Hello,

We make robot kits and sell them to schools and robotics clubs from a catalogue. We need a tracked mini sumo robot: a small self-driven machine that finds another on a round ring, 770 mm across, and pushes it off. We plan 4,000 a year.

Pupils will program it on the Arduino Uno R3, which most schools already teach with. That board is 68.6 by 53.3 mm, with header rows 48.26 mm apart. It must plug in and pull out by hand, and its USB socket must stay reachable while it is fitted. Allow for 40 N of pressing when it goes in.

The class rules allow 500 g and a square of 100 by 100 mm seen from above; height is free. Within the 500 g, leave 200 g for the pupils' own sensors and ballast, with somewhere to fasten them and plug-in places for two sensors, one for the ring's edge and one for the opponent.

On rechargeable cells the robot should cross the ring in 2 seconds. At any weight up to the limit, its tracks should slip on the floor before its motors stall. The pushing face must take 16 N at its middle, 12 mm above the floor, without a lasting bend.

It runs indoors, in dry classrooms, and is handled by twelve-year-olds. The cells must be a kind that any shop sells, and must change without tools. A pupil must be able to switch the robot off from outside.

Two limits on our side. Assembly is hand work at a bench, so please avoid long rows of small joints. And our toolroom only makes a mould for a part in the shape in which it will be fitted.

Kind regards

**Design reasoning**

**What the ring asks for**

The rules fix the weight, and the weight fixes the push. At 500 g, with a friction coefficient of 1 (assumed), the floor gives 4.9 N, or 2.45 N per track. Speed comes from the ring: 770 mm in 2 s is 0.39 m/s. The other load cases are 16 N on the pushing face and 40 N when the controller is pressed in.

The cells come next, because they are the heaviest thing aboard. "Any shop" leaves round cells. Four AAA cells would save weight, but both motors stalled draw about 2.6 A, hard on so small a cell. I take four AA cells: 4.8 V rechargeable, 6 V alkaline, 106 g. Stacked two by two they would lift the deck by a cell's pitch, 14.8 mm. Side by side and lengthwise they take 59.2 mm, and the tracks leave 68.8 mm between them. They lie flat, with their axes 14.4 mm above the floor.

**Gearing between speed and slip**

Two micro gearmotors fit end to end across the front, one for each track, and the robot steers by their difference in speed. With the 75:1 gearbox a motor gives 400 rpm free and 0.155 N m stalled at 6 V; on 4.8 V I count four fifths of both.

The drive sprocket has 12 teeth on a track pitch of 9.6 mm, so one turn moves the robot 115 mm. At 320 rpm that is 0.61 m/s. The effective radius is 115 / 2π = 18.3 mm, so slipping at 500 g takes 2.45 × 18.3 = 45 N mm against 124 available.

A 150:1 box would halve the speed to 0.31 m/s and need 2.5 s for the ring. A 30:1 box would give about 50 N mm, hardly above slip, and would push close to its stall current. So 75:1 stays. Its lasting rating is 40 N mm, so a full-weight push overloads it slightly, and how long it may do so has to be worked out. At 283 g the push needs 25 N mm.

**Tracks without a tensioner**

A track of hinged links would mean 22 links and pins a side, the long row of small joints that the customer wants to avoid. I use a one-piece silicone loop, compression moulded close to its running shape, because the toolroom asks for the fitted one. It is moulded for axles 46.5 mm apart and runs on 48, so it is stretched by 3 mm. I estimate 1.5 N in each run, to be tested. The runs then hold 3 N between them, more than the 2.45 N at which the track slips, so neither goes slack first.

The sprockets are white ABS, injection moulded. Two staggered rows of teeth stand on either side of a 1 mm disc, which runs in a groove of the track and keeps it on. The drive sprocket presses onto the motor's 3 mm D-shaft. The track's middle lies 3.5 mm outside the bush; 8.5 N at stall makes 30 N mm, under 20 MPa of bending in the shaft.

The idler turns on a cold-headed shoulder bolt, 3.4 mm in diameter, screwed into a nut in the chassis. Beyond the shoulder it is only 5 mm long. With 12 mm it would run into the outer cell.

**One moulding, one plate**

The chassis is one ABS moulding: a channel for the motors, a battery box behind it, and two ears in front for the blade. Parting it at the deck leaves side cores only for the idler bosses and the door's windows. Ribs in the channel stand between the gearbox plates and locate the motors lengthwise. A laser-cut plate of 1.6 mm black acrylic closes the channel, so the motors need no screws. The plate carries the boards and a grid of holes. Its outer columns, 27.2 mm from the middle, lie just outside the 52 mm carrier board, so pupils can reach them with a thin screwdriver once the controller is unplugged.

The battery door is ABS with a sprung latch. Five stamped, nickel-plated steel contacts press into the box; four bought conical springs are clinched to them.

**A blade that bolts on**

A blade moulded with the chassis would add no useful weight at the front. I use stainless steel, 0.91 mm thick and 98 mm wide, laser cut and bent, because 4,000 a year don't carry a blanking die. Its face is 30 mm long up the slope. At 42.5 mm, the full length of the blank with its tabs, it would weigh 7 g more, and with cells of 30 g the robot and its payload would come to 504 g. It leans back 20 degrees and its lowest edge runs 0.3 mm above the floor. Two tabs 8.2 mm wide, bent out of the face, hold it.

The 16 N acts 14.5 mm below the tabs: 16 × 14.5 / 2 = 116 N mm each. Over a section modulus of 8.2 × 0.91² / 6 = 1.13 mm³ that is 103 MPa, half of the steel's yield. Each ABS ear is weakest beside its window, with two legs 1.8 mm wide and 3 mm deep. It sees 8 × 11 / 5.4 = 16 MPa, even without the acrylic's help.

**The controller upside down**

With the controller face up under its carrier, pupils would have to lift off the wired carrier before they could take the controller out. Face down, it plugs onto four header strips of a carrier board in one push. The carrier holds a dual motor driver, the switch and two keyed sensor sockets that open forward. A converter that raises the battery to the 7.5 V the controller needs, and the fuses, belong on it too but are not drawn; their circuit and places have to be worked out. The switch lever stands out on the right.

The driver hangs 14 mm below the carrier. Standoffs 19 mm long leave 5 mm under it for the motor leads. Two stand in front. The third stands amid the headers, and its screw comes up through the ABS deck from between the cells, so the pull of unplugging doesn't hang on the acrylic alone. The barrel jack lies over one front standoff, so that screw has a head only 0.5 mm high.

Four motor leads rise through slots in the plate to two two-way screw terminal blocks. Two battery leads run to a keyed plug at the rear. No lead crosses a moving joint.

**Building and opening it**

Nuts, contacts and idlers go into the chassis first, then the motors with their leads soldered on. The plate follows with its front standoffs, then the rear standoff and the blade. Drive sprockets are pressed on and the tracks stretched over. The motor leads are clamped while the carrier lies turned over beside its place; then it is screwed down and the controller plugged in. Cells and door come last. To change a motor, the door, cells, both tracks, both drive sprockets, boards, rear standoff, blade and plate come off again, with screwdriver and soldering iron.

**Check against the brief**

The model that follows doesn't yet have the changes asked for below: boards, the blade's ballast holes, plate and motor cut-outs all hold up its release, as do the converter and fuses, the controller's cover, the drive sprockets' plastic and the blade's edges.

- 100 mm square: missed. Base and blade measure 98 by 98.9 mm; with the blade 1 mm further forward only 0.1 mm would be left, and a bent blade can stray by more. But the controller overhangs the tracks and makes the robot 106.3 mm long. The carrier overhangs too, so the robot can't enter a ranked bout yet. Both boards must move 7.4 mm forward, which leaves 106.3 − 7.4 = 98.9 mm; the carrier's standoff holes and the leads have to be laid out anew.
- 500 g with 200 g of payload: to be weighed. I estimate 283 + 200 = 483 g with cells of 26.5 g; four cells of 30 g would add 14 g, for 497 g. That leaves only 3 g for the motors' cut-outs, the converter, the fuses, the controller's cover and drive sprockets of acetal, which alone add about 3 g. None of these is in the estimate, so the weighing decides how much more must come off the top of the blade.
- Ring in 2 s: 1.3 s by calculation without drag; to be tested.
- Slip before stall: met by calculation, 45 against 124 N mm; the real friction is to be tested.
- 16 N on the face: met, 103 MPa in the tabs, whose steel yields at about 205, and 16 MPa in the ears, whose ABS yields at about 40.
- 40 N of plugging in: to be tested. It lands on 4.4 mm of acrylic and ABS, 10 mm ahead of the box's rear wall.
- Controller by hand: not shown; the force on its 28 pins, in and out, has to be measured.
- USB reachable: met; the socket opens forward, 18 mm above the blade.
- Cells without tools, outside switch, two sensor sockets: met; a thumb frees the door by pressing its latch back 1.2 mm, the lever stands 4 mm beyond the controller, and both sockets are on the carrier.
- Handled by twelve-year-olds: open. The blade's laser-cut edges are drawn square and must be deburred and rounded.
- Somewhere to fasten 200 g: missed. The holes are there, but the boards cover most of them and leave little room for ballast. The blade must get holes for steel ballast behind it, to the left and right of the thumb's way to the door latch. How much fits there, what the ears then carry and whether the robot tips onto its blade when it brakes have to be worked out.
- No long rows of small joints: met. The carrier has 28 header pins and 19 driver-socket pins, and the driver 16 pins of its own, too many for the bench. Both boards are bought with these soldered by machine, at a higher price. The longest row left to the bench is the six joints of the two sensor sockets.
- Moulds in the fitted shape: met, except for the track, which is moulded 3 mm short; the toolroom must be asked whether it will make that mould.

Some weak spots stay open. A locked track does not open its motor's fuse, so a jammed robot must be switched off within about a minute. That can't be left to a pupil: each motor must get a thermal cut-out on its can, in an opening of the plate, because the channel has no room for it. Its temperature has to be worked out, and as the can warms later than the winding, a test with a locked track must show whether it opens in time. On alkaline cells that stall also loads the drive sprocket's bore close to the yield of ABS, so that sprocket must get a stronger plastic, such as acetal, and a press fit to suit. The controller's solder joints face up, bare, and a dropped screw could short them, so they must get an insulating cover. Its USB shell ends 0.1 mm above the carrier, so no bare copper may lie there. There is no suspension, and the low blade can catch on a raised seam. The customer must tell us whether the rings have any; if so, the blade must sit higher.

design.py (build123d, millimetres) builds the pieces and their assembly, and ends with product, the parts list, where each made piece names the folder of its shop programs. Its other words: bodies: what moves as one, the first standing still; joins: how the copies of a body hold; joints: a tree, each at 0 in the pose drawn; holds_by: the pair that keeps a setting, or hand, or load; couples: gears, screws, belts and cables; rolls: how it runs on the floor; cables: drawn only; order: each copy with the way it comes from, and how far; show: about six seconds of the product at work; set: formed after fitting; along: threaded on before the wire is fixed; yearly: how many are made in a year; spec: the ratings, loads, sizes and flows of such a product; turn: leaves its place by turning; drives: what moves each axis; tools: tool points with their payload; unit: two parts of one bought reducer or screw; tolerances: datums, sizes and fits that matter, by piece. Part 1 of 2:

FILE: design.py
"""Tracked mini sumo robot. x runs toward its left track, y toward the rear; the drive axis stands over the origin."""

import math
from functools import cache

from build123d import *


# ---- Running gear
SIDES = (1, -1)  # left, right
WHEELBASE = 48
OVERALL_W = 98
TRACK_W, TRACK_BACK = 14.6, 2
TRACK_X = (OVERALL_W - TRACK_W) / 2
SPROCKET_R, SPROCKET_TEETH = 17.5, 12
AXLE_Z = SPROCKET_R + TRACK_BACK
SPROCKET_TURN = -55  # of the hub slit, above the horizontal
TOOTH_STEP = 360 / SPROCKET_TEETH
TRACK_TEETH, TRACK_RIBS = 22, 198
TRACK_CENTRES = WHEELBASE - 1.5  # moulded 3 mm short: 1.5 N in each run, so that neither goes slack before the track slips on the floor
LUG_BASE, LUG_H, LUG_TIP_R, LUG_GAP, LUG_INSET = 4.6, 2.7, 1, 1.6, 0.2  # the track's teeth
RIB_W, RIB_H, RIB_L, TRACK_EDGE_R = 0.65, 0.4, 13, 0.7
TRACK_BAND = TRACK_BACK - RIB_H

# ---- Sprockets, from the middle of the guide disc, outward positive
DISC_T, ROWS_W, SPROCKET_W = 1, 8.2, 13.4
LIP_Z, WEB_Z, RING_Z, WEB_FILLET = 6, 1.7, -2.2, 0.5
PEG_Z = LIP_Z - SPROCKET_W
RING_IN_R, RING_OUT_R = 10.8, 13.2
TOOTH_ROOT_W, TOOTH_W, TOOTH_CORNER_R = 3.8, 4.2, 1.5
BEVEL_R, BEVEL_DROP = 14.9, 1.1
PEG_IN_W, PEG_OUT_W = 3, 3.5
HUB_D, HUB_ROOT_D, HUB_IN_Z, HUB_OUT_Z = 7.4, 9.2, -3, 5.8
SLIT_W, SLIT_R = 1, 7.6
SHAFT_D, SHAFT_FLAT, SHAFT_L, SHAFT_PRESS = 3, 2.5, 10, 0.1  # 3 mm D-shaft of a micro metal gearmotor
SHAFT_PLAY, GRIP_L, GRIP_RAMP, GRIP_BAND = 0.05, 1.5, 1, 0.07  # the bore starts loose, and grips only at the hub's outer end
IDLER_BORE, IDLER_BOSS_D, IDLER_FLOAT = 3.6, 8, 0.15
LEAD_IN = 0.3

# ---- Idler axle
BOLT_HEAD_D, BOLT_HEAD_H, BOLT_SOCKET, BOLT_SOCKET_H = 6, 3, 3.05, 1.8  # the 3 mm socket of ISO 4762, for an ISO 2936 key
SHOULDER_D, SHOULDER_L, BOLT_D, BOLT_PITCH = 3.4, 8.8, 3, 0.5
BOLT_THREAD_L = 5  # the short version, since the 12 mm one would reach the outer cell
BOLT_BLANK_D = BOLT_D - 0.65 * BOLT_PITCH
BOLT_PILOT_L = 1  # unthreaded at full diameter, so that it centres the washer under the shoulder
WASHER_D, WASHER_BORE, WASHER_T = 6, 3.1, 0.5  # DIN 988, whose close bore seats the bolt's narrow shoulder
WASHER_PRESS, WASHER_SEAT, WASHER_LEAD_IN = 0.08, 0.4, 0.1  # its recess in the boss
M3_AF, M3_NUT_H = 5.5, 2.4  # ISO 4032 M3
BOLT_X = TRACK_X + LIP_Z - BOLT_HEAD_H
BOSS_X = BOLT_X - SHOULDER_L - WASHER_T
BOSS_FACE_X = BOSS_X + WASHER_SEAT

# ---- Small screws, #2-56 UNC
SCREW_D, SCREW_PITCH, SCREW_HOLE, SCREW_TAP_DRILL = 2.18, 0.454, 2.4, 1.8
SCREW_HEAD_D, SCREW_HEAD_H, WAFER_HEAD_D, WAFER_HEAD_H = 4.1, 1.6, 3.8, 0.5
SCREW_L, SHORT_SCREW_L, LONG_SCREW_L = 6.35, 4.76, 9.53
CUT_HOLE = 2.6  # in plate and blade, where laser and mould must agree
NUT_AF, NUT_H, NUT_PLAY = 4.76, 1.6, 0.2
NUT_PRESS, NUT_LEAD_IN = 0.1, 0.25  # across the flats, in the recesses that open downward

# ---- Gearmotor, from the gearbox face, shaft positive
MOTOR_W, MOTOR_H, GEARBOX_L, CAN_L, CAN_WALL = 12, 10, 9, 14.3, 0.5
CAP_T, CAP_BOSS_D, CAP_BOSS_H = 1, 5, 1.2
CAN_END = -GEARBOX_L - CAN_L
GEAR_PLATE_T, GEAR_PLATES = 0.8, (0, -5, -8.2)
POST_D, POST_AT, BUSH_D, BUSH_H, FACE_HOLE_D, FACE_HOLE_PITCH = 2.4, (4.3, 3.3), 4, 0.7, 1.6, 9
TAG_PITCH, TAG_W, TAG_T, TAG_L = 8, 1.4, 0.3, 2
STAGES = ((13, 34), (12, 34), (13, 35), (10, 38))  # pinion and wheel, from the rotor on
GEAR_CENTRES, GEAR_PIN_TURN, GEAR_PIN_D, GEAR_PLAY = 3.3, -15, 1, 0.04
CAP_KEY, CRIMP_NOTCH, VENT_D, VENT_AT = (1.8, 1.6), (2.4, 0.9), 1, 1.2  # width and length; behind the gearbox
ROTOR_D, ROTOR_L, MAGNET_L = 7.6, 7, 9
CAPACITOR_AT = (-3, 4.2)  # along the robot and above the axis

# ---- Cells, IEC R6 (AA), and their contacts
CELL_D, CELL_L, CELL_NUB_D, CELL_NUB_H = 14.3, 50.3, 5.1, 1.2
CELL_PITCH, CELL_Z = 14.8, 14.4
CELL_XS = [k * CELL_PITCH for k in (1.5, 0.5, -0.5, -1.5)]
CONTACT_T, CONTACT_H, SINGLE_W, CONTACT_CORNER_R, CONTACT_ROUND_R = 0.4, 11.5, 12.2, 1, 4
DOUBLE_W = SINGLE_W + CELL_PITCH
DIMPLE_D, DIMPLE_H = 5.6, 1
FRONT_NOTCH, REAR_NOTCH, REAR_HOLE_D, REAR_HOLE_Y = (1.6, 5), (2.4, 3.5), 2, 0.3  # notches: width, depth
BARB_W, BARB_L, BARB_RISE, BARB_IN, BARB_UP = 1, 2, 27, 1.35, 3  # a tip stands 1.27 high in a slot of 1.09 at most, and bites into the lip
SOLDER_TAB_W, SOLDER_TAB_TOP, SOLDER_HOLE = 2.6, 15, 1.2
SPRING_BASE_D, SPRING_D, SPRING_TIP_D, SPRING_WIRE, SPRING_COILS = 8, 6.6, 5.4, 0.6, 3.5
SPRING_FREE = 7.6  # 2.4 N/mm: 8.6 N on the longest cell, 5.5 N on the shortest
CLINCH_W, CLINCH_L, CLINCH_Y = 1.6, 1.6, (SPRING_BASE_D + CONTACT_T) / 2  # the two tabs that are curled over a spring's base coil
SLEEVE_D, SLEEVE_BORE, SLEEVE_L = 3.2, 2.4, 10.5

# ---- Chassis
DRAFT = 0.5
GROUND_CLEARANCE, DECK_T, WALL = 5, 2.8, 1.6
DECK_Z = AXLE_Z + MOTOR_H / 2
BAY_TOP = DECK_Z - DECK_T
BODY_W, REAR_Y, TROUGH_L, TROUGH_W, CHANNEL_W = 64, 67, 75, 15.4, 12.2
MOTOR_X = TROUGH_L / 2
CHANNEL_Z = AXLE_Z - MOTOR_H / 2
TROUGH_Z = CHANNEL_Z - WALL
BAY_W, BAY_FRONT, BAY_REAR = 59.6, 7.9, 64.2
BOX_FRONT = BAY_FRONT - 2
SPRING_L = BAY_REAR - BAY_FRONT - 2 * CONTACT_T - DIMPLE_H - CELL_L
EAR_X, EAR_Y, EAR_R, EAR_T = 24.8, -10.1, 4, 3
EAR_WINDOW_W, EAR_WINDOW_L = 4, 1.6
BOSS_W, BOSS_WALL, BOSS_BLEND_R, NUT_SLOT_PLAY, AXLE_HOLE = 11, 1.4, 1.5, 0.2, 3.15
TIP_NOTCH_X, TIP_NOTCH_W = 29.4, 3.8
HOLE_XS, HOLE_Y, HOLE_PITCH, HOLE_ROWS = (-27.2, -CELL_PITCH, 0, CELL_PITCH, 27.2), 17.8, 12, 4
GRID = [(x, HOLE_Y + k * HOLE_PITCH) for x in HOLE_XS for k in range(HOLE_ROWS)]
POCKET_FRONT_Y, POCKET_REAR_Y, POCKET_DEPTH = 9.8, 63, 1.75
POCKETS = [(x, POCKET_FRONT_Y) for x in CELL_XS] + [(x, POCKET_REAR_Y) for x in CELL_XS[1:3]]
EARS = [(s * EAR_X, EAR_Y) for s in SIDES]
REAR_SCREWS = [(s * HOLE_XS[-1], GRID[-1][1]) for s in SIDES]
CELL_SLOT_W, CELL_SLOT_Y = 5.6, (15.5, 49)
TEE_W, TEE_Y, TEE_ROUND_D, TEE_ROUND_Y = 12.8, (61.9, 64.6), 7.6, 59.8
GUIDE_PRESS, GUIDE_W, GUIDE_GAP, GUIDE_LIP, GUIDE_Z, STOP_RIB_PLAY = 0.1, 6.4, 1, 1, 8.6, 0.3
GUIDE_STEM = CELL_PITCH - SINGLE_W + GUIDE_PRESS  # the stems have no draft, and pinch a contact's edges
LEDGE_W, LEDGE_OUT, LEDGE_T = 3, 1.1, 1.6  # under each single contact
KEY_W, KEY_H, KEY_PLAY = 4.6, 1.2, 0.1
CENTRE_BOSS_D, CENTRE_BOSS_H, CENTRE_HOLE_D, CHANNEL_RIB_X, CHANNEL_RIB_H, CHANNEL_RIB_T = 4.6, 6, 1.8, 6.8, 3, 1.1
RECESS_W, RECESS_DEPTH, RECESS_FLARE = 38, 1.2, 2.5
KEEPER_W, KEEPER_Y, THUMB_W, THUMB_H = 14, (-1, 1.4), 5, 4.5
CATCH_X, CATCH_W, CATCH_Y, CATCH_Z = 4.4, 2.2, 2.8, 6.8

# ---- Battery door
DOOR_T, DOOR_PLAY = 1.5, 0.2
DOOR_Z = GROUND_CLEARANCE + DOOR_T
DOOR_TAB_XS, DOOR_TAB_W, DOOR_TAB_T, DOOR_TAB_Y = (-26.5, 0, 26.5), 4, 1.2, (62, 66)
WINDOW_W, WINDOW_H = 4.6, 1.6
GUSSET_W, GUSSET_L = 1, 3
DOOR_RIB_T, DOOR_RIB_H, DOOR_RIB_Y = 1.1, 4.2, (17, 53)
DOOR_Y = (BOX_FRONT + DOOR_PLAY, BAY_REAR - DOOR_PLAY / 2)
LATCH_SPAN, LATCH_T, LATCH_H, LATCH_ARM_W, LATCH_ROOT_R = 46, 1.3, 5, 4, 0.5
LATCH_W = LATCH_SPAN + 2 * LATCH_ARM_W
LATCH_CATCH, BARB_LAND, THUMB_TAB = 1.2, 0.4, (4, 6, 3)
LATCH_Y, BARB_Z = CATCH_Y + DOOR_PLAY, CATCH_Z + DOOR_PLAY

# ---- Mounting plate and blade
PLATE_T = 1.6
PLATE_Z = DECK_Z + PLATE_T
LEAD_SLOT_X, LEAD_SLOT_W, LEAD_SLOT_END = 13.6, 5.6, 6.2
MID_NOTCH_W, MID_NOTCH_END, MID_NOTCH_R, EAR_FILLET = 12, -0.3, 3, 1.5
BLADE_W, BLADE_L, BLADE_T, BLADE_CORNER_R = OVERALL_W, 42.5, 0.91, 2
BLADE_FACE_L = 30  # to save weight; in the flat blank the tabs stand out above it
BLADE_BEND, BLADE_BEND_R, BLADE_K = 70, 2.5, 0.43
BLADE_EDGE = (-31.4, 0.6)  # y and z of the front face's lower edge
BLADE_TAB_W, BLADE_SLIT, BLADE_TAB_R, BLADE_RELIEF = 8.2, 0.7, 3, 0.5
BEND_SIN, BEND_COS = math.sin(math.radians(BLADE_BEND)), math.cos(math.radians(BLADE_BEND))
BEND_START = (PLATE_Z - BLADE_BEND_R - BLADE_EDGE[1] + (BLADE_T + BLADE_BEND_R) * BEND_COS) / BEND_SIN
BEND_ALLOWANCE = math.radians(BLADE_BEND) * (BLADE_BEND_R + BLADE_K * BLADE_T)
BLADE_TAB_L = BLADE_L - BEND_START - BEND_ALLOWANCE
BLADE_HOLE_AT = EAR_Y - (BLADE_EDGE[0] + BEND_START * BEND_COS + (BLADE_T + BLADE_BEND_R) * BEND_SIN)

# ---- Standoffs and boards. Both boards lie face down; u runs rearward from the controller's front edge, v toward the left.
STANDOFF_AF, STANDOFF_L, STANDOFF_THREAD, STANDOFF_DRILL = 4.76, 19, 6, 8
FRONT_STANDOFFS = [POCKETS[0], POCKETS[3]]
REAR_STANDOFF = (0, GRID[-1][1])  # amid the headers; it takes their pull through the deck, screwed from between the cells
STANDOFFS = [*FRONT_STANDOFFS, REAR_STANDOFF]
BOARD_T, PITCH, PIN, PIN_HOLE, PIN_PRESS = 1.6, 2.54, 0.64, 1, 0.02
SPACER_H, SOCKET_H, PIN_L, TAIL_L = 2.5, 8.5, 6, 3
PAD_D, FILLET_H = 1.7, 0.9
CARRIER_Z = PLATE_Z + STANDOFF_L + BOARD_T
UNO_Z = CARRIER_Z + SPACER_H + SOCKET_H + BOARD_T
UNO_Y, UNO_W = 6.3, 53.34  # base and blade fit a 100 mm square; the boards overhang it at the rear
CARRIER_U, CARRIER_W, CARRIER_R = (-0.8, 65), 52, 0.5
CARRIER_HOLES = [(y - UNO_Y, x + UNO_W / 2) for x, y in STANDOFFS]

# Arduino Uno R3 outline, holes and header rows (first pin's u, v, pins)
UNO_OUTLINE = ((0, 0), (66.04, 0), (66.04, 2.54), (68.58, 5.08), (68.58, 37.85), (66.04, 40.39), (66.04, 51.82), (64.52, UNO_W), (0, UNO_W))
UNO_HOLE_D, UNO_HOLES = 3.2, ((13.97, 2.54), (15.24, 50.8), (66.04, 35.56), (66.04, 7.62))
UNO_ROWS = ((18.8, 50.8, 10), (45.72, 50.8, 8), (27.94, 2.54, 8), (50.8, 2.54, 6))
HEADER_ROWS = [(u + skip * PITCH, v, n - skip) for (u, v, n), skip in zip(UNO_ROWS, (2, 0, 2, 0))]
USB_U, USB_V, USB_L, USB_W, USB_H, USB_SHEET, USB_FRAME = -6.3, 38.1, 16.2, 12, 10.9, 0.4, 2.6  # USB type B
USB_MOUTH, USB_TONGUE, USB_DEPTH, USB_PITCH = (8.45, 7.78), (5.6, 3.2), 9, 2.5
JACK_U, JACK_V, JACK_L, JACK_W, JACK_H, JACK_FACE = -1.8, 7.4, 14.2, 8.6, 10.9, 3.2  # barrel jack 5.5 x 2.1
JACK_AXIS, JACK_BODY_D, JACK_BORE, JACK_PIN_D, JACK_DEPTH = 6.5, 8, 6.3, 2, 10
DIP_AT, DIP_ROWS, DIP_PINS = (46.1, 16.4), 7.62, 14
ICSP_AT = ((64.9, 27.9, 90), (18.3, 46, 0))
RESET_AT, CRYSTAL_AT, ELCO_AT = (6.2, 49.4), (18.7, 26), ((18.5, 9), (25.5, 9))
SMD_CHIPS = ((7.5, 17.5, 3.5, 6.5, 1.6), (20, 34.5, 5, 5, 1), (18, 17, 3, 3, 1), (4.5, 26.5, 3.2, 4.5, 1))  # u, v, length, width, height
JACK_LUGS, USB_LUGS = ((5.4, 7.8), (11.4, 7.8), (9, 3.2)), ((3.6, 32.1), (3.6, 44.1))
USB_PINS = [(u, USB_V + s * USB_PITCH / 2) for u in (6.3, 8.3) for s in SIDES]
VIA_D = 0.6
UNO_VIAS = ((7, 24), (7.5, 28.5), (7.5, 15.5), (8.5, 13.5), (8.5, 47.5), (9.5, 30.5), (10, 50), (11, 13), (12, 25), (12, 31.5), (13.5, 17), (16.5, 7),
            (16.5, 11.5), (18.5, 33.5), (21.5, 11.5), (24.5, 28), (25.5, 24.5), (25.5, 35), (30, 29.5), (30, 31.5), (30, 37.5), (31.5, 30), (33, 31),
            (33.5, 26), (36, 28.5), (43.5, 31.5), (47, 25.5), (47, 29.5), (49, 26), (56.5, 31.5), (57.5, 39), (59.5, 25), (59.5, 28), (61, 33))

# Parts under the carrier: u, v of the middle, and the turn that points their mouth or lever outward
TERMINAL_PITCH, TERMINAL_D, TERMINAL_H, TERMINAL_KNEE, TERMINAL_SLOPE = 5, 7.6, 11.4, 7, 1.6
TERMINAL_FLOOR, TERMINAL_WIRE_Z, TERMINAL_HOLE, CLAMP_W, CLAMP_H = 1.8, 4.2, 1.3, 3.6, 6.4  # the mouths lie above the header's tails
TERMINALS = ((31.3, 44.6, 0), (41.3, 44.6, 0))  # left motor, right motor; 1.5 clear of the header's pads
DRIVER_AT, DRIVER_ROWS, DRIVER_PINS = (18.3, 21.3), 4 * PITCH, 8  # Pololu 2130, 0.5 x 0.8 inch
SPARE_WAYS = 3  # ahead of the driver, in its left socket strip and as open holes on its right
DRIVER_CHIPS = ((0, 0, 5, 4.4, 1.1), (-6.8, 0, 1.25, 2, 1.2), (-4.4, 0, 0.8, 1.6, 0.8), (4.4, 0, 0.8, 1.6, 0.8))  # H-bridges and capacitors
# Keyed side-entry sockets: ways, pitch, pin, width, depth, height, from the pins to the mouth, depth of the mouth
SENSOR_SOCKET = (3, 2, 0.5, 7.9, 7.6, 4.8, 6.25, 4.9)  # JST S3B-PH-K
BATTERY_SOCKET = (2, 2.5, PIN, 7.4, 11.5, 6.1, 9.2, 5.2)  # JST S2B-XH-A
SENSOR_SOCKETS, BATTERY_AT = ((12.8, 33, 90), (12.8, 41.5, 90)), (47.8, 35.7, -90)  # they open forward, it opens rearward
SHROUD_WALL, PLUG_KEY_W, PLUG_PLAY, PLUG_OUT, SENSOR_HOLE = 0.6, 2, 0.1, 2.5, 0.8
SWITCH_AT, SWITCH_SIZE, SWITCH_PITCH, SWITCH_HOLE = (22, 4.2), (12.7, 6.6, 6.4), 4.7, 1.5
SWITCH_LEVER, SWITCH_LEVER_L, SWITCH_THROW = 3, 5, 3.4
LEAD_D, POWER_LEAD_D = 1.2, 1.4


# ---------------------------------------------------------------- helpers

def polar(r, angle):
    return r * math.cos(math.radians(angle)), r * math.sin(math.radians(angle))


def middle(span):
    return (span[0] + span[1]) / 2


def size(span):
    return abs(span[1] - span[0])


def row(count, pitch=PITCH):
    """Places of pins in a row about its middle."""
    return [(k - (count - 1) / 2) * pitch for k in range(count)]


def drafted(sketch, start, end, angle=DRAFT):
    """The sketch, drawn from height start to height end and narrowing on the way."""
    way = math.copysign(1, end - start)
    prisms = []
    for face in sketch.faces():
        with BuildPart() as prism:
            extrude(Pos(0, 0, start) * face, amount=abs(end - start), dir=(0, 0, way))
            walls = [f for f in prism.faces() if abs(f.normal_at().Z) < 0.5]
            draft(walls, Plane((0, 0, start), z_dir=(0, 0, way)), angle)
        prisms.append(prism.part)
    return prisms


def pads(places, width, length):
    """A sketch of like rectangles."""
    with BuildSketch() as sketch:
        with Locations(*places):
            Rectangle(width, length)
    return sketch.sketch


def hexagons(places, across_flats, turn=0):
    with BuildSketch() as sketch:
        with Locations(*places):
            RegularPolygon(across_flats / 2, 6, major_radius=False, rotation=turn)
    return sketch.sketch


ON_Z = (Align.CENTER, Align.CENTER, Align.MIN)
UNDER_Z = (Align.CENTER, Align.CENTER, Align.MAX)


# ---------------------------------------------------------------- chassis

def tee_openings():
    """The ways in for the two single contacts, in deck and plate."""
    with BuildSketch() as tees:
        for x in (CELL_XS[0], CELL_XS[-1]):
            with Locations((x, middle(TEE_Y))):
                Rectangle(TEE_W, size(TEE_Y))
            with Locations((x, TEE_ROUND_Y)):
                Circle(TEE_ROUND_D / 2)
                Rectangle(TEE_ROUND_D, TEE_Y[0] - TEE_ROUND_Y + 1, align=(Align.CENTER, Align.MIN))
    return tees.sketch


def motor_channel():
    """The open-ended channel that takes both gearmotors, 10 x 12."""
    return drafted(pads([(0, 0)], 2 * TROUGH_L, CHANNEL_W), CHANNEL_Z, DECK_Z, -DRAFT)


@cache
def deck_openings():
    """Holes, slots and pockets that open upward."""
    with BuildPart() as rooms:
        with BuildSketch(Plane.XY.offset(DECK_Z)):
            with Locations(*GRID, *POCKETS, *EARS):
                Circle(SCREW_HOLE / 2)
            with Locations(*[(x, middle(CELL_SLOT_Y)) for x in CELL_XS]):
                RectangleRounded(CELL_SLOT_W, size(CELL_SLOT_Y), 1)
            add(tee_openings())
        extrude(amount=-DECK_T)
        extrude(Pos(0, 0, DECK_Z) * pads([(x, -(TROUGH_W + EAR_WINDOW_L) / 2) for x, _ in EARS], EAR_WINDOW_W, EAR_WINDOW_L), amount=NUT_H - EAR_T)
        extrude(Pos(0, 0, DECK_Z) * hexagons(POCKETS, NUT_AF + NUT_PLAY), amount=-POCKET_DEPTH)
        # Steel passes down here to form the ledges of the single contacts and the catches of the latch.
        add(drafted(pads([(x, middle(TEE_Y)) for x in (CELL_XS[0], CELL_XS[-1])], LEDGE_W + 1, size(TEE_Y)), BAY_TOP, CELL_Z - CONTACT_H / 2))
        catch = (KEEPER_Y[1] - 0.4, CATCH_Y + 0.7)
        add(drafted(pads([(s * CATCH_X, middle(catch)) for s in SIDES], CATCH_W + 0.6, size(catch)), CHANNEL_Z, CATCH_Z))
        # Slots for the idler nuts, ending in the nut's point, and notches for the bolts' tips
        slot_x, slot_w = BOSS_X - BOSS_WALL - (M3_NUT_H + NUT_SLOT_PLAY) / 2, M3_AF + NUT_SLOT_PLAY
        add(drafted(pads([(s * slot_x, WHEELBASE) for s in SIDES], M3_NUT_H + NUT_SLOT_PLAY, slot_w), AXLE_Z, DECK_Z, -DRAFT))
        notch = (TIP_NOTCH_X, slot_x)
        add(drafted(pads([(s * middle(notch), WHEELBASE) for s in SIDES], size(notch), TIP_NOTCH_W), AXLE_Z, DECK_Z, -DRAFT))
        for s in SIDES:
            with BuildSketch(Plane.YZ.offset(s * slot_x)):
                with Locations((WHEELBASE, AXLE_Z)):
                    RegularPolygon(slot_w / 2, 6, major_radius=False, rotation=30)
            extrude(amount=(M3_NUT_H + NUT_SLOT_PLAY) / 2, both=True)
            with BuildSketch(Plane.YZ.offset(s * middle(notch))):
                with Locations((WHEELBASE, AXLE_Z)):
                    Circle(TIP_NOTCH_W / 2)
            extrude(amount=size(notch) / 2, both=True)
    return rooms.part


def axle_hole(side):
    """The bolt's hole, and the recess that holds its washer."""
    seat_r = (WASHER_D - WASHER_PRESS) / 2
    with BuildPart() as hole:
        with Locations(axle(side, BOSS_X, WHEELBASE)):
            Cylinder(AXLE_HOLE / 2, BOSS_WALL, align=UNDER_Z)
            Cylinder(seat_r, WASHER_SEAT, align=ON_Z)
        with Locations(axle(side, BOSS_FACE_X, WHEELBASE)):
            Cone(seat_r, seat_r + WASHER_LEAD_IN, WASHER_LEAD_IN, align=UNDER_Z)
    return hole.part


def nut_recesses(places, mouth, turn=0):
    """Hexagons that open downward at height mouth and grip a nut each."""
    with BuildPart() as recesses:
        extrude(Pos(0, 0, mouth) * hexagons(places, NUT_AF - NUT_PRESS, turn), amount=NUT_H)
        add(drafted(hexagons(places, NUT_AF - NUT_PRESS + 2 * NUT_LEAD_IN, turn), mouth, mouth + 2 * NUT_LEAD_IN, 30))
    return recesses.part


def door_windows():
    with BuildPart() as windows:
        with Locations(*[(x, middle((BAY_REAR, REAR_Y)), DOOR_Z - 0.05) for x in DOOR_TAB_XS]):
            Box(WINDOW_W, REAR_Y - BAY_REAR, WINDOW_H, align=ON_Z)
    return windows.part


def contact_guides():
    """T-shaped guides for the contacts' edges, and the ribs that their notches stop on."""
    places = [(k * CELL_PITCH, wall, way) for wall, way, ks in ((BAY_FRONT, 1, (-2, 0, 2)), (BAY_REAR, -1, (-2, -1, 1, 2))) for k in ks]
    with BuildSketch() as lips:
        add(pads([(x, wall + way * (GUIDE_GAP + GUIDE_LIP / 2)) for x, wall, way in places], GUIDE_W, GUIDE_LIP))
        Rectangle(BAY_W + 1, 2 * REAR_Y, mode=Mode.INTERSECT)
    with BuildPart() as stems:
        with Locations(*[(x, wall + way * GUIDE_GAP / 2, BAY_TOP) for x, wall, way in places]):
            Box(GUIDE_STEM, GUIDE_GAP + GUIDE_LIP, BAY_TOP - GUIDE_Z, align=UNDER_Z)
    ribs = drafted(lips.sketch, BAY_TOP, GUIDE_Z) + [stems.part]
    for notches, (width, depth) in (([(s * CELL_PITCH, BAY_FRONT) for s in SIDES], FRONT_NOTCH), ([(0, BAY_REAR)], REAR_NOTCH)):
        rib_w = width - STOP_RIB_PLAY
        seat = CELL_Z + CONTACT_H / 2 - depth + width / 2 - math.sqrt(width ** 2 - (rib_w - 0.1) ** 2) / 2
        ribs += drafted(pads(notches, rib_w, 2 * GUIDE_GAP), BAY_TOP, seat)
    return ribs


def make_chassis():
    with BuildPart() as chassis:
        # The two ears for the blade, motor trough and battery box
        with BuildSketch(mode=Mode.PRIVATE) as ears:
            with Locations(*EARS):
                Circle(EAR_R)
                Rectangle(2 * EAR_R, -EAR_Y - TROUGH_W / 2 + 1, align=(Align.CENTER, Align.MIN))
        add(drafted(ears.sketch, DECK_Z, DECK_Z - EAR_T))
        add(nut_recesses(EARS, DECK_Z - EAR_T), mode=Mode.SUBTRACT)
        add(drafted(pads([(0, 0)], TROUGH_L, TROUGH_W), DECK_Z, TROUGH_Z))
        add(drafted(pads([(0, middle((BOX_FRONT, REAR_Y)))], BODY_W, REAR_Y - BOX_FRONT), DECK_Z, GROUND_CLEARANCE))
        # Bosses for the idler bolts, blended into the side walls
        lean = (DECK_Z - AXLE_Z) * math.tan(math.radians(2 * DRAFT))
        for s in SIDES:
            with BuildSketch(Plane.YZ.offset(s * BOSS_FACE_X)):
                with Locations((WHEELBASE, AXLE_Z)):
                    Circle(BOSS_W / 2)
                    Rectangle(2 * BOSS_W, BOSS_W, align=(Align.CENTER, Align.MIN), mode=Mode.SUBTRACT)
                    Polygon((-BOSS_W / 2, 0), (BOSS_W / 2, 0), (BOSS_W / 2 + lean, DECK_Z - AXLE_Z), (-BOSS_W / 2 - lean, DECK_Z - AXLE_Z), align=None)
            extrude(amount=BOSS_FACE_X - BAY_W / 2, dir=(-s, 0, 0))
        with BuildSketch(mode=Mode.PRIVATE) as blends:
            with Locations((0, WHEELBASE)):
                Rectangle(BODY_W + 2 * BOSS_BLEND_R, BOSS_W + 2 * BOSS_BLEND_R)
                with GridLocations(BODY_W + 2 * BOSS_BLEND_R, BOSS_W + 2 * BOSS_BLEND_R, 2, 2):
                    Circle(BOSS_BLEND_R, mode=Mode.SUBTRACT)
        add(drafted(blends.sketch, DECK_Z, AXLE_Z, 2 * DRAFT))
        # Keeper for the door's latch, with a gap for the thumb
        add(drafted(pads([(0, middle(KEEPER_Y))], KEEPER_W, size(KEEPER_Y)), TROUGH_Z, GROUND_CLEARANCE))
        add(drafted(pads([(0, middle(KEEPER_Y))], THUMB_W, 2 * size(KEEPER_Y)), GROUND_CLEARANCE, GROUND_CLEARANCE + THUMB_H, 2), mode=Mode.SUBTRACT)
        with Locations(*[(s * CATCH_X, middle((middle(KEEPER_Y), CATCH_Y)), GROUND_CLEARANCE) for s in SIDES]):
            Box(CATCH_W, CATCH_Y - middle(KEEPER_Y), CATCH_Z - GROUND_CLEARANCE, align=ON_Z)
        # Battery bay, the door's seat in its front wall, whose ends stop the door, and the contacts' guides and ledges
        add(drafted(pads([(0, middle((BAY_FRONT, BAY_REAR)))], BAY_W, BAY_REAR - BAY_FRONT), BAY_TOP, GROUND_CLEARANCE, -DRAFT), mode=Mode.SUBTRACT)
        with Locations((0, middle((BOX_FRONT, BAY_FRONT)), DOOR_Z)):
            Box(LATCH_W + 2 * DOOR_PLAY, 2 * (BAY_FRONT - BOX_FRONT), DOOR_T, align=UNDER_Z, mode=Mode.SUBTRACT)
        add(contact_guides())
        with Locations(*[(x, BAY_REAR, CELL_Z - CONTACT_H / 2) for x in (CELL_XS[0], CELL_XS[-1])]):
            Box(LEDGE_W, 2 * LEDGE_OUT, LEDGE_T, align=UNDER_Z)
        # Recess in the rear wall
        with BuildSketch(Plane.XZ.offset(-REAR_Y).rotated((DRAFT, 0, 0))):
            top, bottom = RECESS_W / 2, RECESS_W / 2 + RECESS_FLARE
            Polygon((-bottom, 0), (bottom, 0), (top, BAY_TOP), (-top, BAY_TOP), align=None)
        extrude(amount=RECESS_DEPTH, both=True, mode=Mode.SUBTRACT)
        # Motor channel: keys between the gearbox plates, cross ribs, and the centre boss with its web
        add(motor_channel(), mode=Mode.SUBTRACT)
        for front, back in zip(GEAR_PLATES, GEAR_PLATES[1:]):
            gap = (MOTOR_X + back, MOTOR_X + front - GEAR_PLATE_T)
            with Locations(*[(s * middle(gap), 0, CHANNEL_Z) for s in SIDES]):
                Box(size(gap) - 2 * KEY_PLAY, KEY_W, KEY_H, align=ON_Z)
        add(drafted(pads([(s * CHANNEL_RIB_X, 0) for s in SIDES], CHANNEL_RIB_T, CHANNEL_W + 1), CHANNEL_Z, CHANNEL_Z + CHANNEL_RIB_H))
        web = (-CHANNEL_W / 2 - 0.5, -CENTRE_HOLE_D)
        add(drafted(pads([(0, middle(web))], CHANNEL_RIB_T, size(web)), CHANNEL_Z, CHANNEL_Z + CENTRE_BOSS_H - 1))
        with Locations((0, 0, CHANNEL_Z)):
            Cone(CENTRE_BOSS_D / 2, CENTRE_BOSS_D / 2 - 0.1, CENTRE_BOSS_H, align=ON_Z)
            Cone(CENTRE_HOLE_D / 2, CENTRE_HOLE_D / 2 + 0.1, CENTRE_BOSS_H, align=ON_Z, mode=Mode.SUBTRACT)
        # Openings from above, nut recesses from below, and what the side cores form
        add(deck_openings(), mode=Mode.SUBTRACT)
        add(nut_recesses(REAR_SCREWS, BAY_TOP, 30), mode=Mode.SUBTRACT)
        add([axle_hole(s) for s in SIDES] + [door_windows()], mode=Mode.SUBTRACT)
    return chassis.part


def make_battery_door():
    """Its latch is a bar held at both ends."""
    panel, gap = (BAY_FRONT, DOOR_Y[1]), (LATCH_Y + LATCH_T, DOOR_Y[0])
    with BuildPart() as door:
        # Panel, whose front corners stop on the bay's wall, the slot behind the latch, and the ribs that part the cells
        with BuildSketch(Plane.XY.offset(GROUND_CLEARANCE)):
            with Locations((0, middle(panel))):
                RectangleRounded(BAY_W - DOOR_PLAY, size(panel), 0.8)
            with Locations((0, LATCH_Y)):
                Rectangle(LATCH_W, BAY_FRONT - LATCH_Y, align=(Align.CENTER, Align.MIN))
            with Locations((0, middle(gap))):
                RectangleRounded(LATCH_SPAN, size(gap), LATCH_ROOT_R, mode=Mode.SUBTRACT)
        extrude(amount=DOOR_T)
        add(drafted(pads([(x, middle(DOOR_RIB_Y)) for x in row(3, CELL_PITCH)], DOOR_RIB_T, size(DOOR_RIB_Y)), DOOR_Z, DOOR_Z + DOOR_RIB_H))
        # The latch's bar, its two ramped barbs and the thumb tab
        top, tip, inside = GROUND_CLEARANCE + LATCH_H, CATCH_Y - LATCH_CATCH, LATCH_Y + LATCH_T / 4
        add(drafted(pads([(0, LATCH_Y + LATCH_T / 2)], LATCH_W, LATCH_T), DOOR_Z, top))
        for s in SIDES:
            with BuildSketch(Plane.YZ.offset(s * CATCH_X)):
                Polygon((tip, BARB_Z), (LATCH_Y, BARB_Z), (LATCH_Y, DOOR_Z), (inside, DOOR_Z), (inside, top), (tip, BARB_Z + BARB_LAND), align=None)
            extrude(amount=CATCH_W / 2, both=True)
        width, length, height = THUMB_TAB
        add(drafted(pads([(0, inside - length / 2)], width, length), GROUND_CLEARANCE, GROUND_CLEARANCE + height))
        # Three tabs, each on two gussets
        with Locations(*[(x, middle(DOOR_TAB_Y), DOOR_Z) for x in DOOR_TAB_XS]):
            Box(DOOR_TAB_W, size(DOOR_TAB_Y), DOOR_TAB_T, align=ON_Z)
        for x in (x + s * GUSSET_W for x in DOOR_TAB_XS for s in SIDES):
            with BuildSketch(Plane.YZ.offset(x)):
                Polygon((DOOR_TAB_Y[0] - GUSSET_L, DOOR_Z), (DOOR_TAB_Y[0], DOOR_Z), (DOOR_TAB_Y[0], DOOR_Z + DOOR_TAB_T), align=None)
            extrude(amount=GUSSET_W / 2, both=True)
    return door.part


def plate_outline():
    with BuildSketch() as outline:
        Rectangle(BODY_W, REAR_Y, align=(Align.CENTER, Align.MIN))
        Rectangle(TROUGH_L, TROUGH_W)
        with Locations(*EARS):
            Circle(EAR_R)
            Rectangle(2 * EAR_R, -EAR_Y, align=(Align.CENTER, Align.MIN))
        fillet([v for v in outline.vertices() if abs(v.Y + TROUGH_W / 2) < 0.01 and abs(v.X) < MOTOR_X - 1], EAR_FILLET)
        # Slots over the motors' tags, the middle notch, and notches over the idler bolts
        with Locations(*[(s * LEAD_SLOT_X, LEAD_SLOT_END - TROUGH_W) for s in SIDES]):
            SlotOverall(2 * TROUGH_W, LEAD_SLOT_W, rotation=90, mode=Mode.SUBTRACT)
        with Locations((0, MID_NOTCH_END)):
            RectangleRounded(MID_NOTCH_W, TROUGH_W, MID_NOTCH_R, align=(Align.CENTER, Align.MAX), mode=Mode.SUBTRACT)
        with Locations(*[(s * BODY_W / 2, WHEELBASE) for s in SIDES]):
            RectangleRounded(BODY_W - 2 * TIP_NOTCH_X, TIP_NOTCH_W, 0.8, mode=Mode.SUBTRACT)
        add(tee_openings(), mode=Mode.SUBTRACT)
        with Locations(*GRID, *POCKETS, *EARS):
            Circle(CUT_HOLE / 2, mode=Mode.SUBTRACT)
    return outline.sketch


def make_mounting_plate():
    with BuildPart() as plate:
        extrude(plate_outline(), amount=PLATE_T)
    return plate.part


# ---------------------------------------------------------------- blade

def blade_face():
    """The pushing face, notched down to the start of the tabs' bends; y runs up the slope."""
    notch_w, root = BLADE_TAB_W + 2 * BLADE_SLIT, BEND_START - BLADE_RELIEF
    with BuildSketch() as face:
        Rectangle(BLADE_W, BLADE_FACE_L, align=(Align.CENTER, Align.MIN))
        with Locations(*[(s * EAR_X, BEND_START) for s in SIDES]):
            Rectangle(notch_w, BLADE_L, align=(Align.CENTER, Align.MIN), mode=Mode.SUBTRACT)
        fillet(face.vertices().group_by(Axis.Y)[0] + face.vertices().group_by(Axis.Y)[-1], BLADE_CORNER_R)
        with Locations(*[(s * EAR_X + t * (notch_w - BLADE_SLIT) / 2, root + 1) for s in SIDES for t in SIDES]):
            SlotOverall(2, BLADE_SLIT, rotation=90, mode=Mode.SUBTRACT)
    return face.sketch


def blade_tabs():
    """The flat ends of both tabs, from the end of the bend."""
    with BuildSketch() as tabs:
        with Locations(*[(s * EAR_X, 0) for s in SIDES]):
            Rectangle(BLADE_TAB_W, BLADE_TAB_L, align=(Align.CENTER, Align.MIN))
        fillet(tabs.vertices().group_by(Axis.Y)[-1], BLADE_TAB_R)
        with Locations(*[(s * EAR_X, BLADE_HOLE_AT) for s in SIDES]):
            Circle(CUT_HOLE / 2, mode=Mode.SUBTRACT)
    return tabs.sketch


def make_blade():
    bend_axis = Axis((0, BEND_START, BLADE_T + BLADE_BEND_R), (1, 0, 0))
    with BuildPart() as blade:
        extrude(blade_face(), amount=BLADE_T)
        with BuildSketch(Plane.XZ.offset(-BEND_START)):
            with Locations(*[(s * EAR_X, BLADE_T / 2) for s in SIDES]):
                Rectangle(BLADE_TAB_W, BLADE_T)
        revolve(axis=bend_axis, revolution_arc=BLADE_BEND)
        extrude((Pos(0, BEND_START) * blade_tabs()).rotate(bend_axis, BLADE_BEND), amount=BLADE_T)
    return blade.part


# ---------------------------------------------------------------- running gear

def sprocket_tooth():
    with BuildSketch() as tooth:
        root, tip = RING_OUT_R - 0.7, SPROCKET_R - 0.05
        Polygon((root, -TOOTH_ROOT_W / 2), (tip, -TOOTH_W / 2), (tip, TOOTH_W / 2), (root, TOOTH_ROOT_W / 2), align=None)
        fillet(tooth.vertices().group_by(Axis.X)[-1], TOOTH_CORNER_R)
    return tooth.sketch


@cache
def sprocket_wheel():
    """What both kinds share: web, guide disc, lip, two staggered rows of teeth, and the pegs."""
    half, top = DISC_T / 2, ROWS_W / 2
    with BuildPart() as wheel:
        with PolarLocations(0, SPROCKET_TEETH):
            add(drafted(sprocket_tooth(), -half, -top, 2 * DRAFT))
        with PolarLocations(0, SPROCKET_TEETH, TOOTH_STEP / 2):
            add(drafted(sprocket_tooth(), half, top, 2 * DRAFT))
        with BuildSketch(Plane.XZ):
            for s in SIDES:
                Polygon(*[(BEVEL_R, s * top), (SPROCKET_R, s * (top - BEVEL_DROP)), (SPROCKET_R, s * top)][::s], align=None)
        revolve(axis=Axis.Z, mode=Mode.SUBTRACT)
        with BuildSketch(Plane.XZ) as profile:
            Polygon((0, -half), (RING_IN_R - 0.25, -half), (RING_IN_R - 0.2, RING_Z), (RING_OUT_R - 0.1, RING_Z), (RING_OUT_R - 0.05, -half),
                    (SPROCKET_R, -half), (SPROCKET_R, half), (RING_OUT_R + 0.1, half), (RING_OUT_R, LIP_Z), (RING_IN_R, LIP_Z),
                    (RING_IN_R - 0.1, WEB_Z), (0, WEB_Z), align=None)
            fillet([v for v in profile.vertices() if 0 < v.X < RING_IN_R - 0.05 and v.Y > RING_Z + 0.1], WEB_FILLET)
        revolve(axis=Axis.Z)
        with BuildSketch(mode=Mode.PRIVATE) as peg:
            inner, outer = RING_IN_R - 0.1, RING_OUT_R + 0.2
            Polygon((inner, -PEG_IN_W / 2), (outer, -PEG_OUT_W / 2), (outer, PEG_OUT_W / 2), (inner, PEG_IN_W / 2), align=None)
        with PolarLocations(0, SPROCKET_TEETH):
            add(drafted(peg.sketch, -half, PEG_Z, 2 * DRAFT))
    return wheel.part


def d_section(diameter, across_flat):
    """A D-shaft's section, its flat toward -x."""
    with BuildSketch() as section:
        Circle(diameter / 2)
        with Locations((diameter / 2 - across_flat, 0)):
            Rectangle(diameter, diameter, align=(Align.MAX, Align.CENTER), mode=Mode.SUBTRACT)
    return section.sketch


def drive_wheel():
    """The drive sprocket without its bore and slit."""
    with BuildPart() as wheel:
        add(sprocket_wheel())
        with BuildSketch(Plane.XZ):
            Polygon((0, HUB_IN_Z), (HUB_D / 2, HUB_IN_Z), (HUB_ROOT_D / 2, -DISC_T / 2), (HUB_ROOT_D / 2, WEB_Z), (HUB_D / 2, HUB_OUT_Z), (0, HUB_OUT_Z), align=None)
        revolve(axis=Axis.Z)
    return wheel.part


def make_drive_sprocket():
    loose, ramp_z = d_section(SHAFT_D + SHAFT_PLAY, SHAFT_FLAT + SHAFT_PLAY), HUB_OUT_Z - GRIP_L - GRIP_RAMP
    with BuildPart() as sprocket:
        add(drive_wheel())
        # The flat carries the torque and the slit lets the hub spring; the track, guided by the idler, also keeps it on.
        extrude(d_section(SHAFT_D - SHAFT_PRESS, SHAFT_FLAT - SHAFT_PRESS), amount=SPROCKET_W, both=True, mode=Mode.SUBTRACT)
        extrude(Pos(0, 0, ramp_z) * loose, amount=HUB_IN_Z - ramp_z, mode=Mode.SUBTRACT)
        add(drafted(loose, ramp_z, ramp_z + GRIP_RAMP, math.degrees(math.atan((SHAFT_PLAY + SHAFT_PRESS) / 2 / GRIP_RAMP))), mode=Mode.SUBTRACT)
        with Locations((0, 0, HUB_IN_Z)):
            Cone(SHAFT_D / 2 + LEAD_IN, 0, SHAFT_D / 2 + LEAD_IN, align=ON_Z, mode=Mode.SUBTRACT)
        add(drafted(pads([(SLIT_R / 2, 0)], SLIT_R, SLIT_W), HUB_OUT_Z, HUB_IN_Z, -DRAFT), mode=Mode.SUBTRACT)
    return sprocket.part


def make_idler_sprocket():
    outer, inner = BOLT_X - TRACK_X - IDLER_FLOAT, BOLT_X - TRACK_X - SHOULDER_L + IDLER_FLOAT
    with BuildPart() as sprocket:
        add(sprocket_wheel())
        with BuildSketch(Plane.XZ):
            Polygon((0, inner), (HUB_D / 2 - 0.2, inner), (IDLER_BOSS_D / 2, -DISC_T / 2), (IDLER_BOSS_D / 2, WEB_Z), (IDLER_BOSS_D / 2 - 0.1, outer), (0, outer), align=None)
        revolve(axis=Axis.Z)
        Hole(IDLER_BORE / 2)
        chamfer([e for e in sprocket.edges().filter_by(GeomType.CIRCLE) if abs(e.radius - IDLER_BORE / 2) < 0.01], LEAD_IN)
    return sprocket.part


def on_loop(share):
    """The place on the inside of the track, its y pointing outward. share is counted along the middle of the band, which bending doesn't stretch."""
    bend = math.pi * (SPROCKET_R + TRACK_BAND / 2)
    half, along = divmod(share * 2 * (TRACK_CENTRES + bend), TRACK_CENTRES + bend)
    if along < TRACK_CENTRES:
        place = Pos(along - TRACK_CENTRES / 2, 0)
    else:
        place = Pos(TRACK_CENTRES / 2, 0) * Rot(0, 0, -180 * (along - TRACK_CENTRES) / bend)
    return Rot(0, 0, 180 * half) * place * Pos(0, SPROCKET_R)


def track_teeth(side):
    """One row of the track's teeth at an even pitch, which is the sprockets' 9.6 once fitted; each stands in a gap of their row on that side."""
    phase = (90 - SPROCKET_TURN) / TOOTH_STEP % 1 + (0 if side > 0 else -0.5)
    with BuildSketch(mode=Mode.PRIVATE) as tooth:
        Polygon((-LUG_BASE / 2, 0.3), (-LUG_BASE / 2, 0), (-0.8 * LUG_TIP_R, -LUG_H), (0.8 * LUG_TIP_R, -LUG_H), (LUG_BASE / 2, 0), (LUG_BASE / 2, 0.3), align=None)
        fillet(tooth.vertices().group_by(Axis.Y)[0], LUG_TIP_R)
    with BuildSketch() as teeth:
        with Locations(*[on_loop((k + phase) / TRACK_TEETH) for k in range(TRACK_TEETH)]):
            add(tooth.sketch)
    return teeth.sketch


def make_track():
    with BuildPart() as track:
        with BuildSketch():
            SlotCenterToCenter(TRACK_CENTRES, 2 * (SPROCKET_R + TRACK_BAND))
        extrude(amount=TRACK_W / 2, both=True)
        fillet(track.edges().filter_by(Plane.XY), TRACK_EDGE_R)
        with BuildSketch():
            SlotCenterToCenter(TRACK_CENTRES, 2 * SPROCKET_R)
        extrude(amount=TRACK_W / 2, both=True, mode=Mode.SUBTRACT)
        for s in SIDES:
            extrude(Pos(0, 0, s * LUG_GAP / 2) * track_teeth(s), amount=(TRACK_W - LUG_GAP) / 2 - LUG_INSET, dir=(0, 0, s))
        with Locations(*[on_loop((k + 0.5) / TRACK_RIBS) * Pos(0, TRACK_BAND) for k in range(TRACK_RIBS)]):
            Box(RIB_W, 2 * RIB_H, RIB_L)
    return track.part


def make_shoulder_bolt():
    """It is tightened to 0.15 N m: 250 N, which is 165 MPa under the shoulder and 15 MPa on the ABS."""
    tip, pilot = -SHOULDER_L - BOLT_THREAD_L, -SHOULDER_L - BOLT_PILOT_L
    run_out = pilot - BOLT_PITCH
    with BuildPart() as bolt:
        with BuildSketch(Plane.XZ) as profile:
            Polygon((0, tip), (BOLT_D / 2, tip), (BOLT_D / 2, run_out), (BOLT_BLANK_D / 2, run_out), (BOLT_BLANK_D / 2, pilot), (BOLT_D / 2, pilot), (BOLT_D / 2, -SHOULDER_L),
                    (SHOULDER_D / 2, -SHOULDER_L), (SHOULDER_D / 2, 0), (BOLT_HEAD_D / 2, 0), (BOLT_HEAD_D / 2, BOLT_HEAD_H), (0, BOLT_HEAD_H), align=None)
            ends = profile.vertices().group_by(Axis.Y)
            chamfer([ends[0].sort_by(Axis.X)[-1], ends[-1].sort_by(Axis.X)[-1]], LEAD_IN)
        revolve(axis=Axis.Z)
        extrude(Pos(0, 0, BOLT_HEAD_H) * hexagons([(0, 0)], BOLT_SOCKET), amount=-BOLT_SOCKET_H, mode=Mode.SUBTRACT)
    return bolt.part


# ---------------------------------------------------------------- battery contacts

def double_outline(corner_r, notch):
    width, depth = notch
    with BuildSketch() as outline:
        Rectangle(DOUBLE_W, CONTACT_H)
        fillet(outline.vertices().group_by(Axis.Y)[0], corner_r)
        fillet(outline.vertices().group_by(Axis.Y)[-1], CONTACT_CORNER_R)
        with Locations((0, CONTACT_H / 2)):
            SlotOverall(2 * depth, width, rotation=90, mode=Mode.SUBTRACT)
    return outline.sketch


def single_outline():
    with BuildSketch() as outline:
        RectangleRounded(SINGLE_W, CONTACT_H, CONTACT_CORNER_R)
        SlotOverall(2 * SOLDER_TAB_TOP, SOLDER_TAB_W, rotation=90)
        with Locations((0, -CONTACT_H / 2)):
            Rectangle(SINGLE_W, SOLDER_TAB_TOP, align=(Align.CENTER, Align.MAX), mode=Mode.SUBTRACT)
        with Locations((0, SOLDER_TAB_TOP - SOLDER_TAB_W / 2)):
            Circle(SOLDER_HOLE / 2, mode=Mode.SUBTRACT)
    return outline.sketch


def barbs(width, turn):
    """The two lanced barbs, whose tips point against the way in: x, y, turn, width, length, rise."""
    return [(s * (width / 2 - BARB_IN), BARB_UP, turn, BARB_W, BARB_L, BARB_RISE) for s in SIDES]


def clinch_tabs(springs):
    """Two lances at each spring, upright as they leave the die."""
    return [(x, s * (CLINCH_Y - CLINCH_L / 2), 90 + s * 90, CLINCH_W, CLINCH_L, 90) for x in springs for s in SIDES]


def curled_tab():
    """A clinch tab after it is closed over the wire; its root is the origin, in the plate's middle plane."""
    r = (SPRING_WIRE + CONTACT_T) / 2
    with BuildPart() as tab:
        with BuildSketch(Plane.YZ):
            with BuildLine():
                FilletPolyline((0, 0), (0, 2 * r), (CLINCH_L - math.pi * r / 2, 2 * r), radius=r)
            trace(line_width=CONTACT_T)
        extrude(amount=CLINCH_W / 2, both=True)
    return tab.part


def contact(outline, dimples, springs, barbed, clinched):
    """A contact plate: a dimple meets a cell's plus pole, two tabs hold a spring. The dimple has no pip"""
    with BuildPart() as plate:
        extrude(outline, amount=CONTACT_T)
        for x in dimples:
            with Locations((x, 0, CONTACT_T)):
                Cone(DIMPLE_D / 2 + DIMPLE_H, DIMPLE_D / 2, DIMPLE_H, align=ON_Z)
            with Locations((x, 0, 0)):
                Cone(DIMPLE_D / 2 + DIMPLE_H, DIMPLE_D / 2, DIMPLE_H, align=ON_Z, mode=Mode.SUBTRACT)
        for lance in barbed + clinch_tabs(springs):
            x, y, turn, width, length, rise = lance
            root = Pos(x, y, CONTACT_T / 2) * Rot(0, 0, turn) * Pos(0, -length / 2)
            with Locations(root * Pos(0, length / 2)):
                Box(width + 0.04, length, CONTACT_T, mode=Mode.SUBTRACT)
            if clinched and lance not in barbed:
                add(root * curled_tab())
            else:
                with Locations(root * Rot(rise, 0, 0) * Pos(0, length / 2 - 0.05)):
                    Box(width, length + 0.1, CONTACT_T - 0.04)
    return plate.part


def make_front_contact(clinched=True):
    return contact(double_outline(CONTACT_ROUND_R, FRONT_NOTCH), [CELL_PITCH / 2], [-CELL_PITCH / 2], barbs(DOUBLE_W, 180), clinched)


def make_rear_contact(clinched=True):
    with BuildSketch() as outline:
        add(double_outline(CONTACT_CORNER_R, REAR_NOTCH))
        with Locations((0, REAR_HOLE_Y)):
            Circle(REAR_HOLE_D / 2, mode=Mode.SUBTRACT)
    return contact(outline.sketch, [-CELL_PITCH / 2], [CELL_PITCH / 2], barbs(DOUBLE_W, 180), clinched)


def make_plus_contact():
    return contact(single_outline(), [0], [], barbs(SINGLE_W, 0), False)


def make_minus_contact(clinched=True):
    return contact(single_outline(), [], [0], barbs(SINGLE_W, 0), clinched)

def make_contact_spring():
    """A conical AA battery spring as fitted: a flat base coil, a run-in, the working coils and a flat tip."""
    low, high = SPRING_WIRE / 2, SPRING_L - SPRING_WIRE / 2
    base_r, root_r, tip_r = ((diameter - SPRING_WIRE) / 2 for diameter in (SPRING_BASE_D, SPRING_D, SPRING_TIP_D))
    stations = ((60, base_r, low), (300, base_r, low), (420, root_r, low), (420 + 360 * SPRING_COILS, tip_r, high), (600 + 360 * SPRING_COILS, tip_r, high))  # angle, radius, height
    points = []
    for (a0, r0, z0), (a1, r1, z1) in zip(stations, stations[1:]):
        steps = round((a1 - a0) / 30)
        points += [(*polar(r0 + (r1 - r0) * k / steps, a0 + (a1 - a0) * k / steps), z0 + (z1 - z0) * k / steps) for k in range(steps)]
    with BuildPart() as spring:
        with BuildLine() as wire:
            Spline(*points)
        with BuildSketch(wire.line ^ 0):
            Circle(SPRING_WIRE / 2)
        sweep(is_frenet=True)
    return spring.part


def make_cell():
    with BuildPart() as cell:
        Cylinder(CELL_D / 2, CELL_L - CELL_NUB_H, align=ON_Z)
        chamfer(cell.edges().filter_by(GeomType.CIRCLE), 0.4)
        Cylinder(CELL_NUB_D / 2, CELL_L, align=ON_Z)
    return cell.part


def make_sleeve():
    """Shrunk onto the solder tab below, open round the lead above."""
    grip = CELL_Z + SOLDER_TAB_TOP - PLATE_Z - SOLDER_TAB_W / 2
    with BuildPart() as sleeve:
        Cylinder(SLEEVE_D / 2, SLEEVE_L, align=ON_Z)
        Box(SOLDER_TAB_W - PIN_PRESS, CONTACT_T - PIN_PRESS, grip + SOLDER_TAB_W / 2, align=ON_Z, mode=Mode.SUBTRACT)
        with Locations((0, 0, grip)):
            Cylinder(SLEEVE_BORE / 2, SLEEVE_L, align=ON_Z, mode=Mode.SUBTRACT)
    return sleeve.part


# ---------------------------------------------------------------- standoffs and fasteners

def make_standoff():
    corner, point = STANDOFF_AF / math.sqrt(3), SCREW_TAP_DRILL / 2 / math.tan(math.radians(59))
    with BuildPart() as standoff:
        extrude(hexagons([(0, 0)], STANDOFF_AF), amount=STANDOFF_L)
        for end in (Plane.XY, Plane.XY.offset(STANDOFF_L).reverse()):
            with BuildSketch(Plane(end.origin, end.x_dir, end.x_dir.cross(end.z_dir))):
                Polygon((0, 0), (SCREW_D / 2, 0), (SCREW_D / 2, STANDOFF_THREAD), (SCREW_TAP_DRILL / 2, STANDOFF_THREAD),
                        (SCREW_TAP_DRILL / 2, STANDOFF_DRILL), (0, STANDOFF_DRILL + point), align=None)
                Polygon((corner - LEAD_IN, 0), (corner + LEAD_IN, 0), (corner + LEAD_IN, 2 * LEAD_IN), align=None)
            revolve(axis=Axis.Z, mode=Mode.SUBTRACT)
    return standoff.part


def screw(length, head_d, head_h):
    with BuildPart() as part:
        Cylinder(head_d / 2, head_h, align=ON_Z)
        fillet(part.edges().sort_by(Axis.Z)[-1], 0.65 * head_h)
        Cylinder(SCREW_D / 2, length, align=UNDER_Z)
        chamfer(part.edges().sort_by(Axis.Z)[0], LEAD_IN)
        for plane in (Plane.XZ, Plane.YZ):
            with BuildSketch(plane):
                Polygon((-1.2, head_h), (-0.3, head_h - 1.2), (0.3, head_h - 1.2), (1.2, head_h), align=None)
            extrude(amount=0.25, both=True, mode=Mode.SUBTRACT)
    return part.part


def nut(across_flats, height, bore):
    with BuildPart() as part:
        Cylinder(across_flats / math.sqrt(3) + 0.05, height, align=ON_Z)
        chamfer(part.edges().filter_by(GeomType.CIRCLE), LEAD_IN)
        extrude(hexagons([(0, 0)], across_flats), amount=height, mode=Mode.INTERSECT)
        Hole(bore / 2)
    return part.part


def make_screw():
    return screw(SCREW_L, SCREW_HEAD_D, SCREW_HEAD_H)


def make_short_screw():
    return screw(SHORT_SCREW_L, SCREW_HEAD_D, SCREW_HEAD_H)


def make_long_screw():
    return screw(LONG_SCREW_L, SCREW_HEAD_D, SCREW_HEAD_H)


def make_wafer_screw():
    """Its head fits under the barrel jack"""
    return screw(SCREW_L, WAFER_HEAD_D, WAFER_HEAD_H)


def make_small_nut():
    return nut(NUT_AF, NUT_H, SCREW_D)


def make_axle_nut():
    return nut(M3_AF, M3_NUT_H, BOLT_D)


def make_washer():
    with BuildPart() as washer:
        Cylinder(WASHER_D / 2, WASHER_T, align=ON_Z)
        Hole(WASHER_BORE / 2)
    return washer.part


# ---------------------------------------------------------------- gearmotor (bought)

GEAR_PINS = [polar(GEAR_CENTRES, GEAR_PIN_TURN + turn) for turn in (0, 180)]


def gear(stage, member, toward):
    """The pinion (member 0) or wheel (1) of a stage; the pinion has a tooth, and the wheel a gap, at the angle toward."""
    teeth, module = STAGES[stage][member], 2 * GEAR_CENTRES / sum(STAGES[stage])
    pitch_r, step = module * teeth / 2, 360 / teeth
    flank = ((-1.25, -0.26), (0, -0.21), (0.9, -0.07), (0.9, 0.07), (0, 0.21), (-1.25, 0.26))  # in modules and pitches
    with BuildSketch() as outline:
        Polygon(*[polar(pitch_r + up * module, toward + (k + member / 2 + along) * step) for k in range(teeth) for up, along in flank], align=None)
    return outline.sketch


def compound_gear(wheel, pinion, heights):
    with BuildPart() as part:
        extrude(Pos(0, 0, heights[0]) * wheel, amount=heights[1] - heights[0])
        extrude(Pos(0, 0, heights[1]) * pinion, amount=heights[2] - heights[1])
        Hole(GEAR_PIN_D / 2 - 0.1)
    return part.part


def make_first_gear():
    return compound_gear(gear(0, 1, GEAR_PIN_TURN + 180), gear(1, 0, GEAR_PIN_TURN + 180), (-8.1, -7.3, -5.9))


def make_second_gear():
    return compound_gear(gear(1, 1, GEAR_PIN_TURN), gear(2, 0, GEAR_PIN_TURN + 180), (-6.8, -6, -3.5))


def make_third_gear():
    return compound_gear(gear(2, 1, GEAR_PIN_TURN), gear(3, 0, GEAR_PIN_TURN), (-4.9, -3.9, -0.9))


def make_output_shaft():
    with BuildPart() as shaft:
        extrude(Pos(0, 0, BUSH_H) * d_section(SHAFT_D, SHAFT_FLAT), amount=SHAFT_L - BUSH_H)
        chamfer(shaft.edges().group_by(Axis.Z)[-1], 0.2)
        with Locations((0, 0, BUSH_H)):
            Cylinder(SHAFT_D / 2, BUSH_H + 0.9, align=UNDER_Z)
            Cylinder((GEAR_PIN_D - 0.2 - GEAR_PLAY) / 2, BUSH_H + 6.8, align=UNDER_Z)
        extrude(Pos(0, 0, -3.4) * gear(3, 1, GEAR_PIN_TURN + 180 - SPROCKET_TURN), amount=2.5)
    return shaft.part
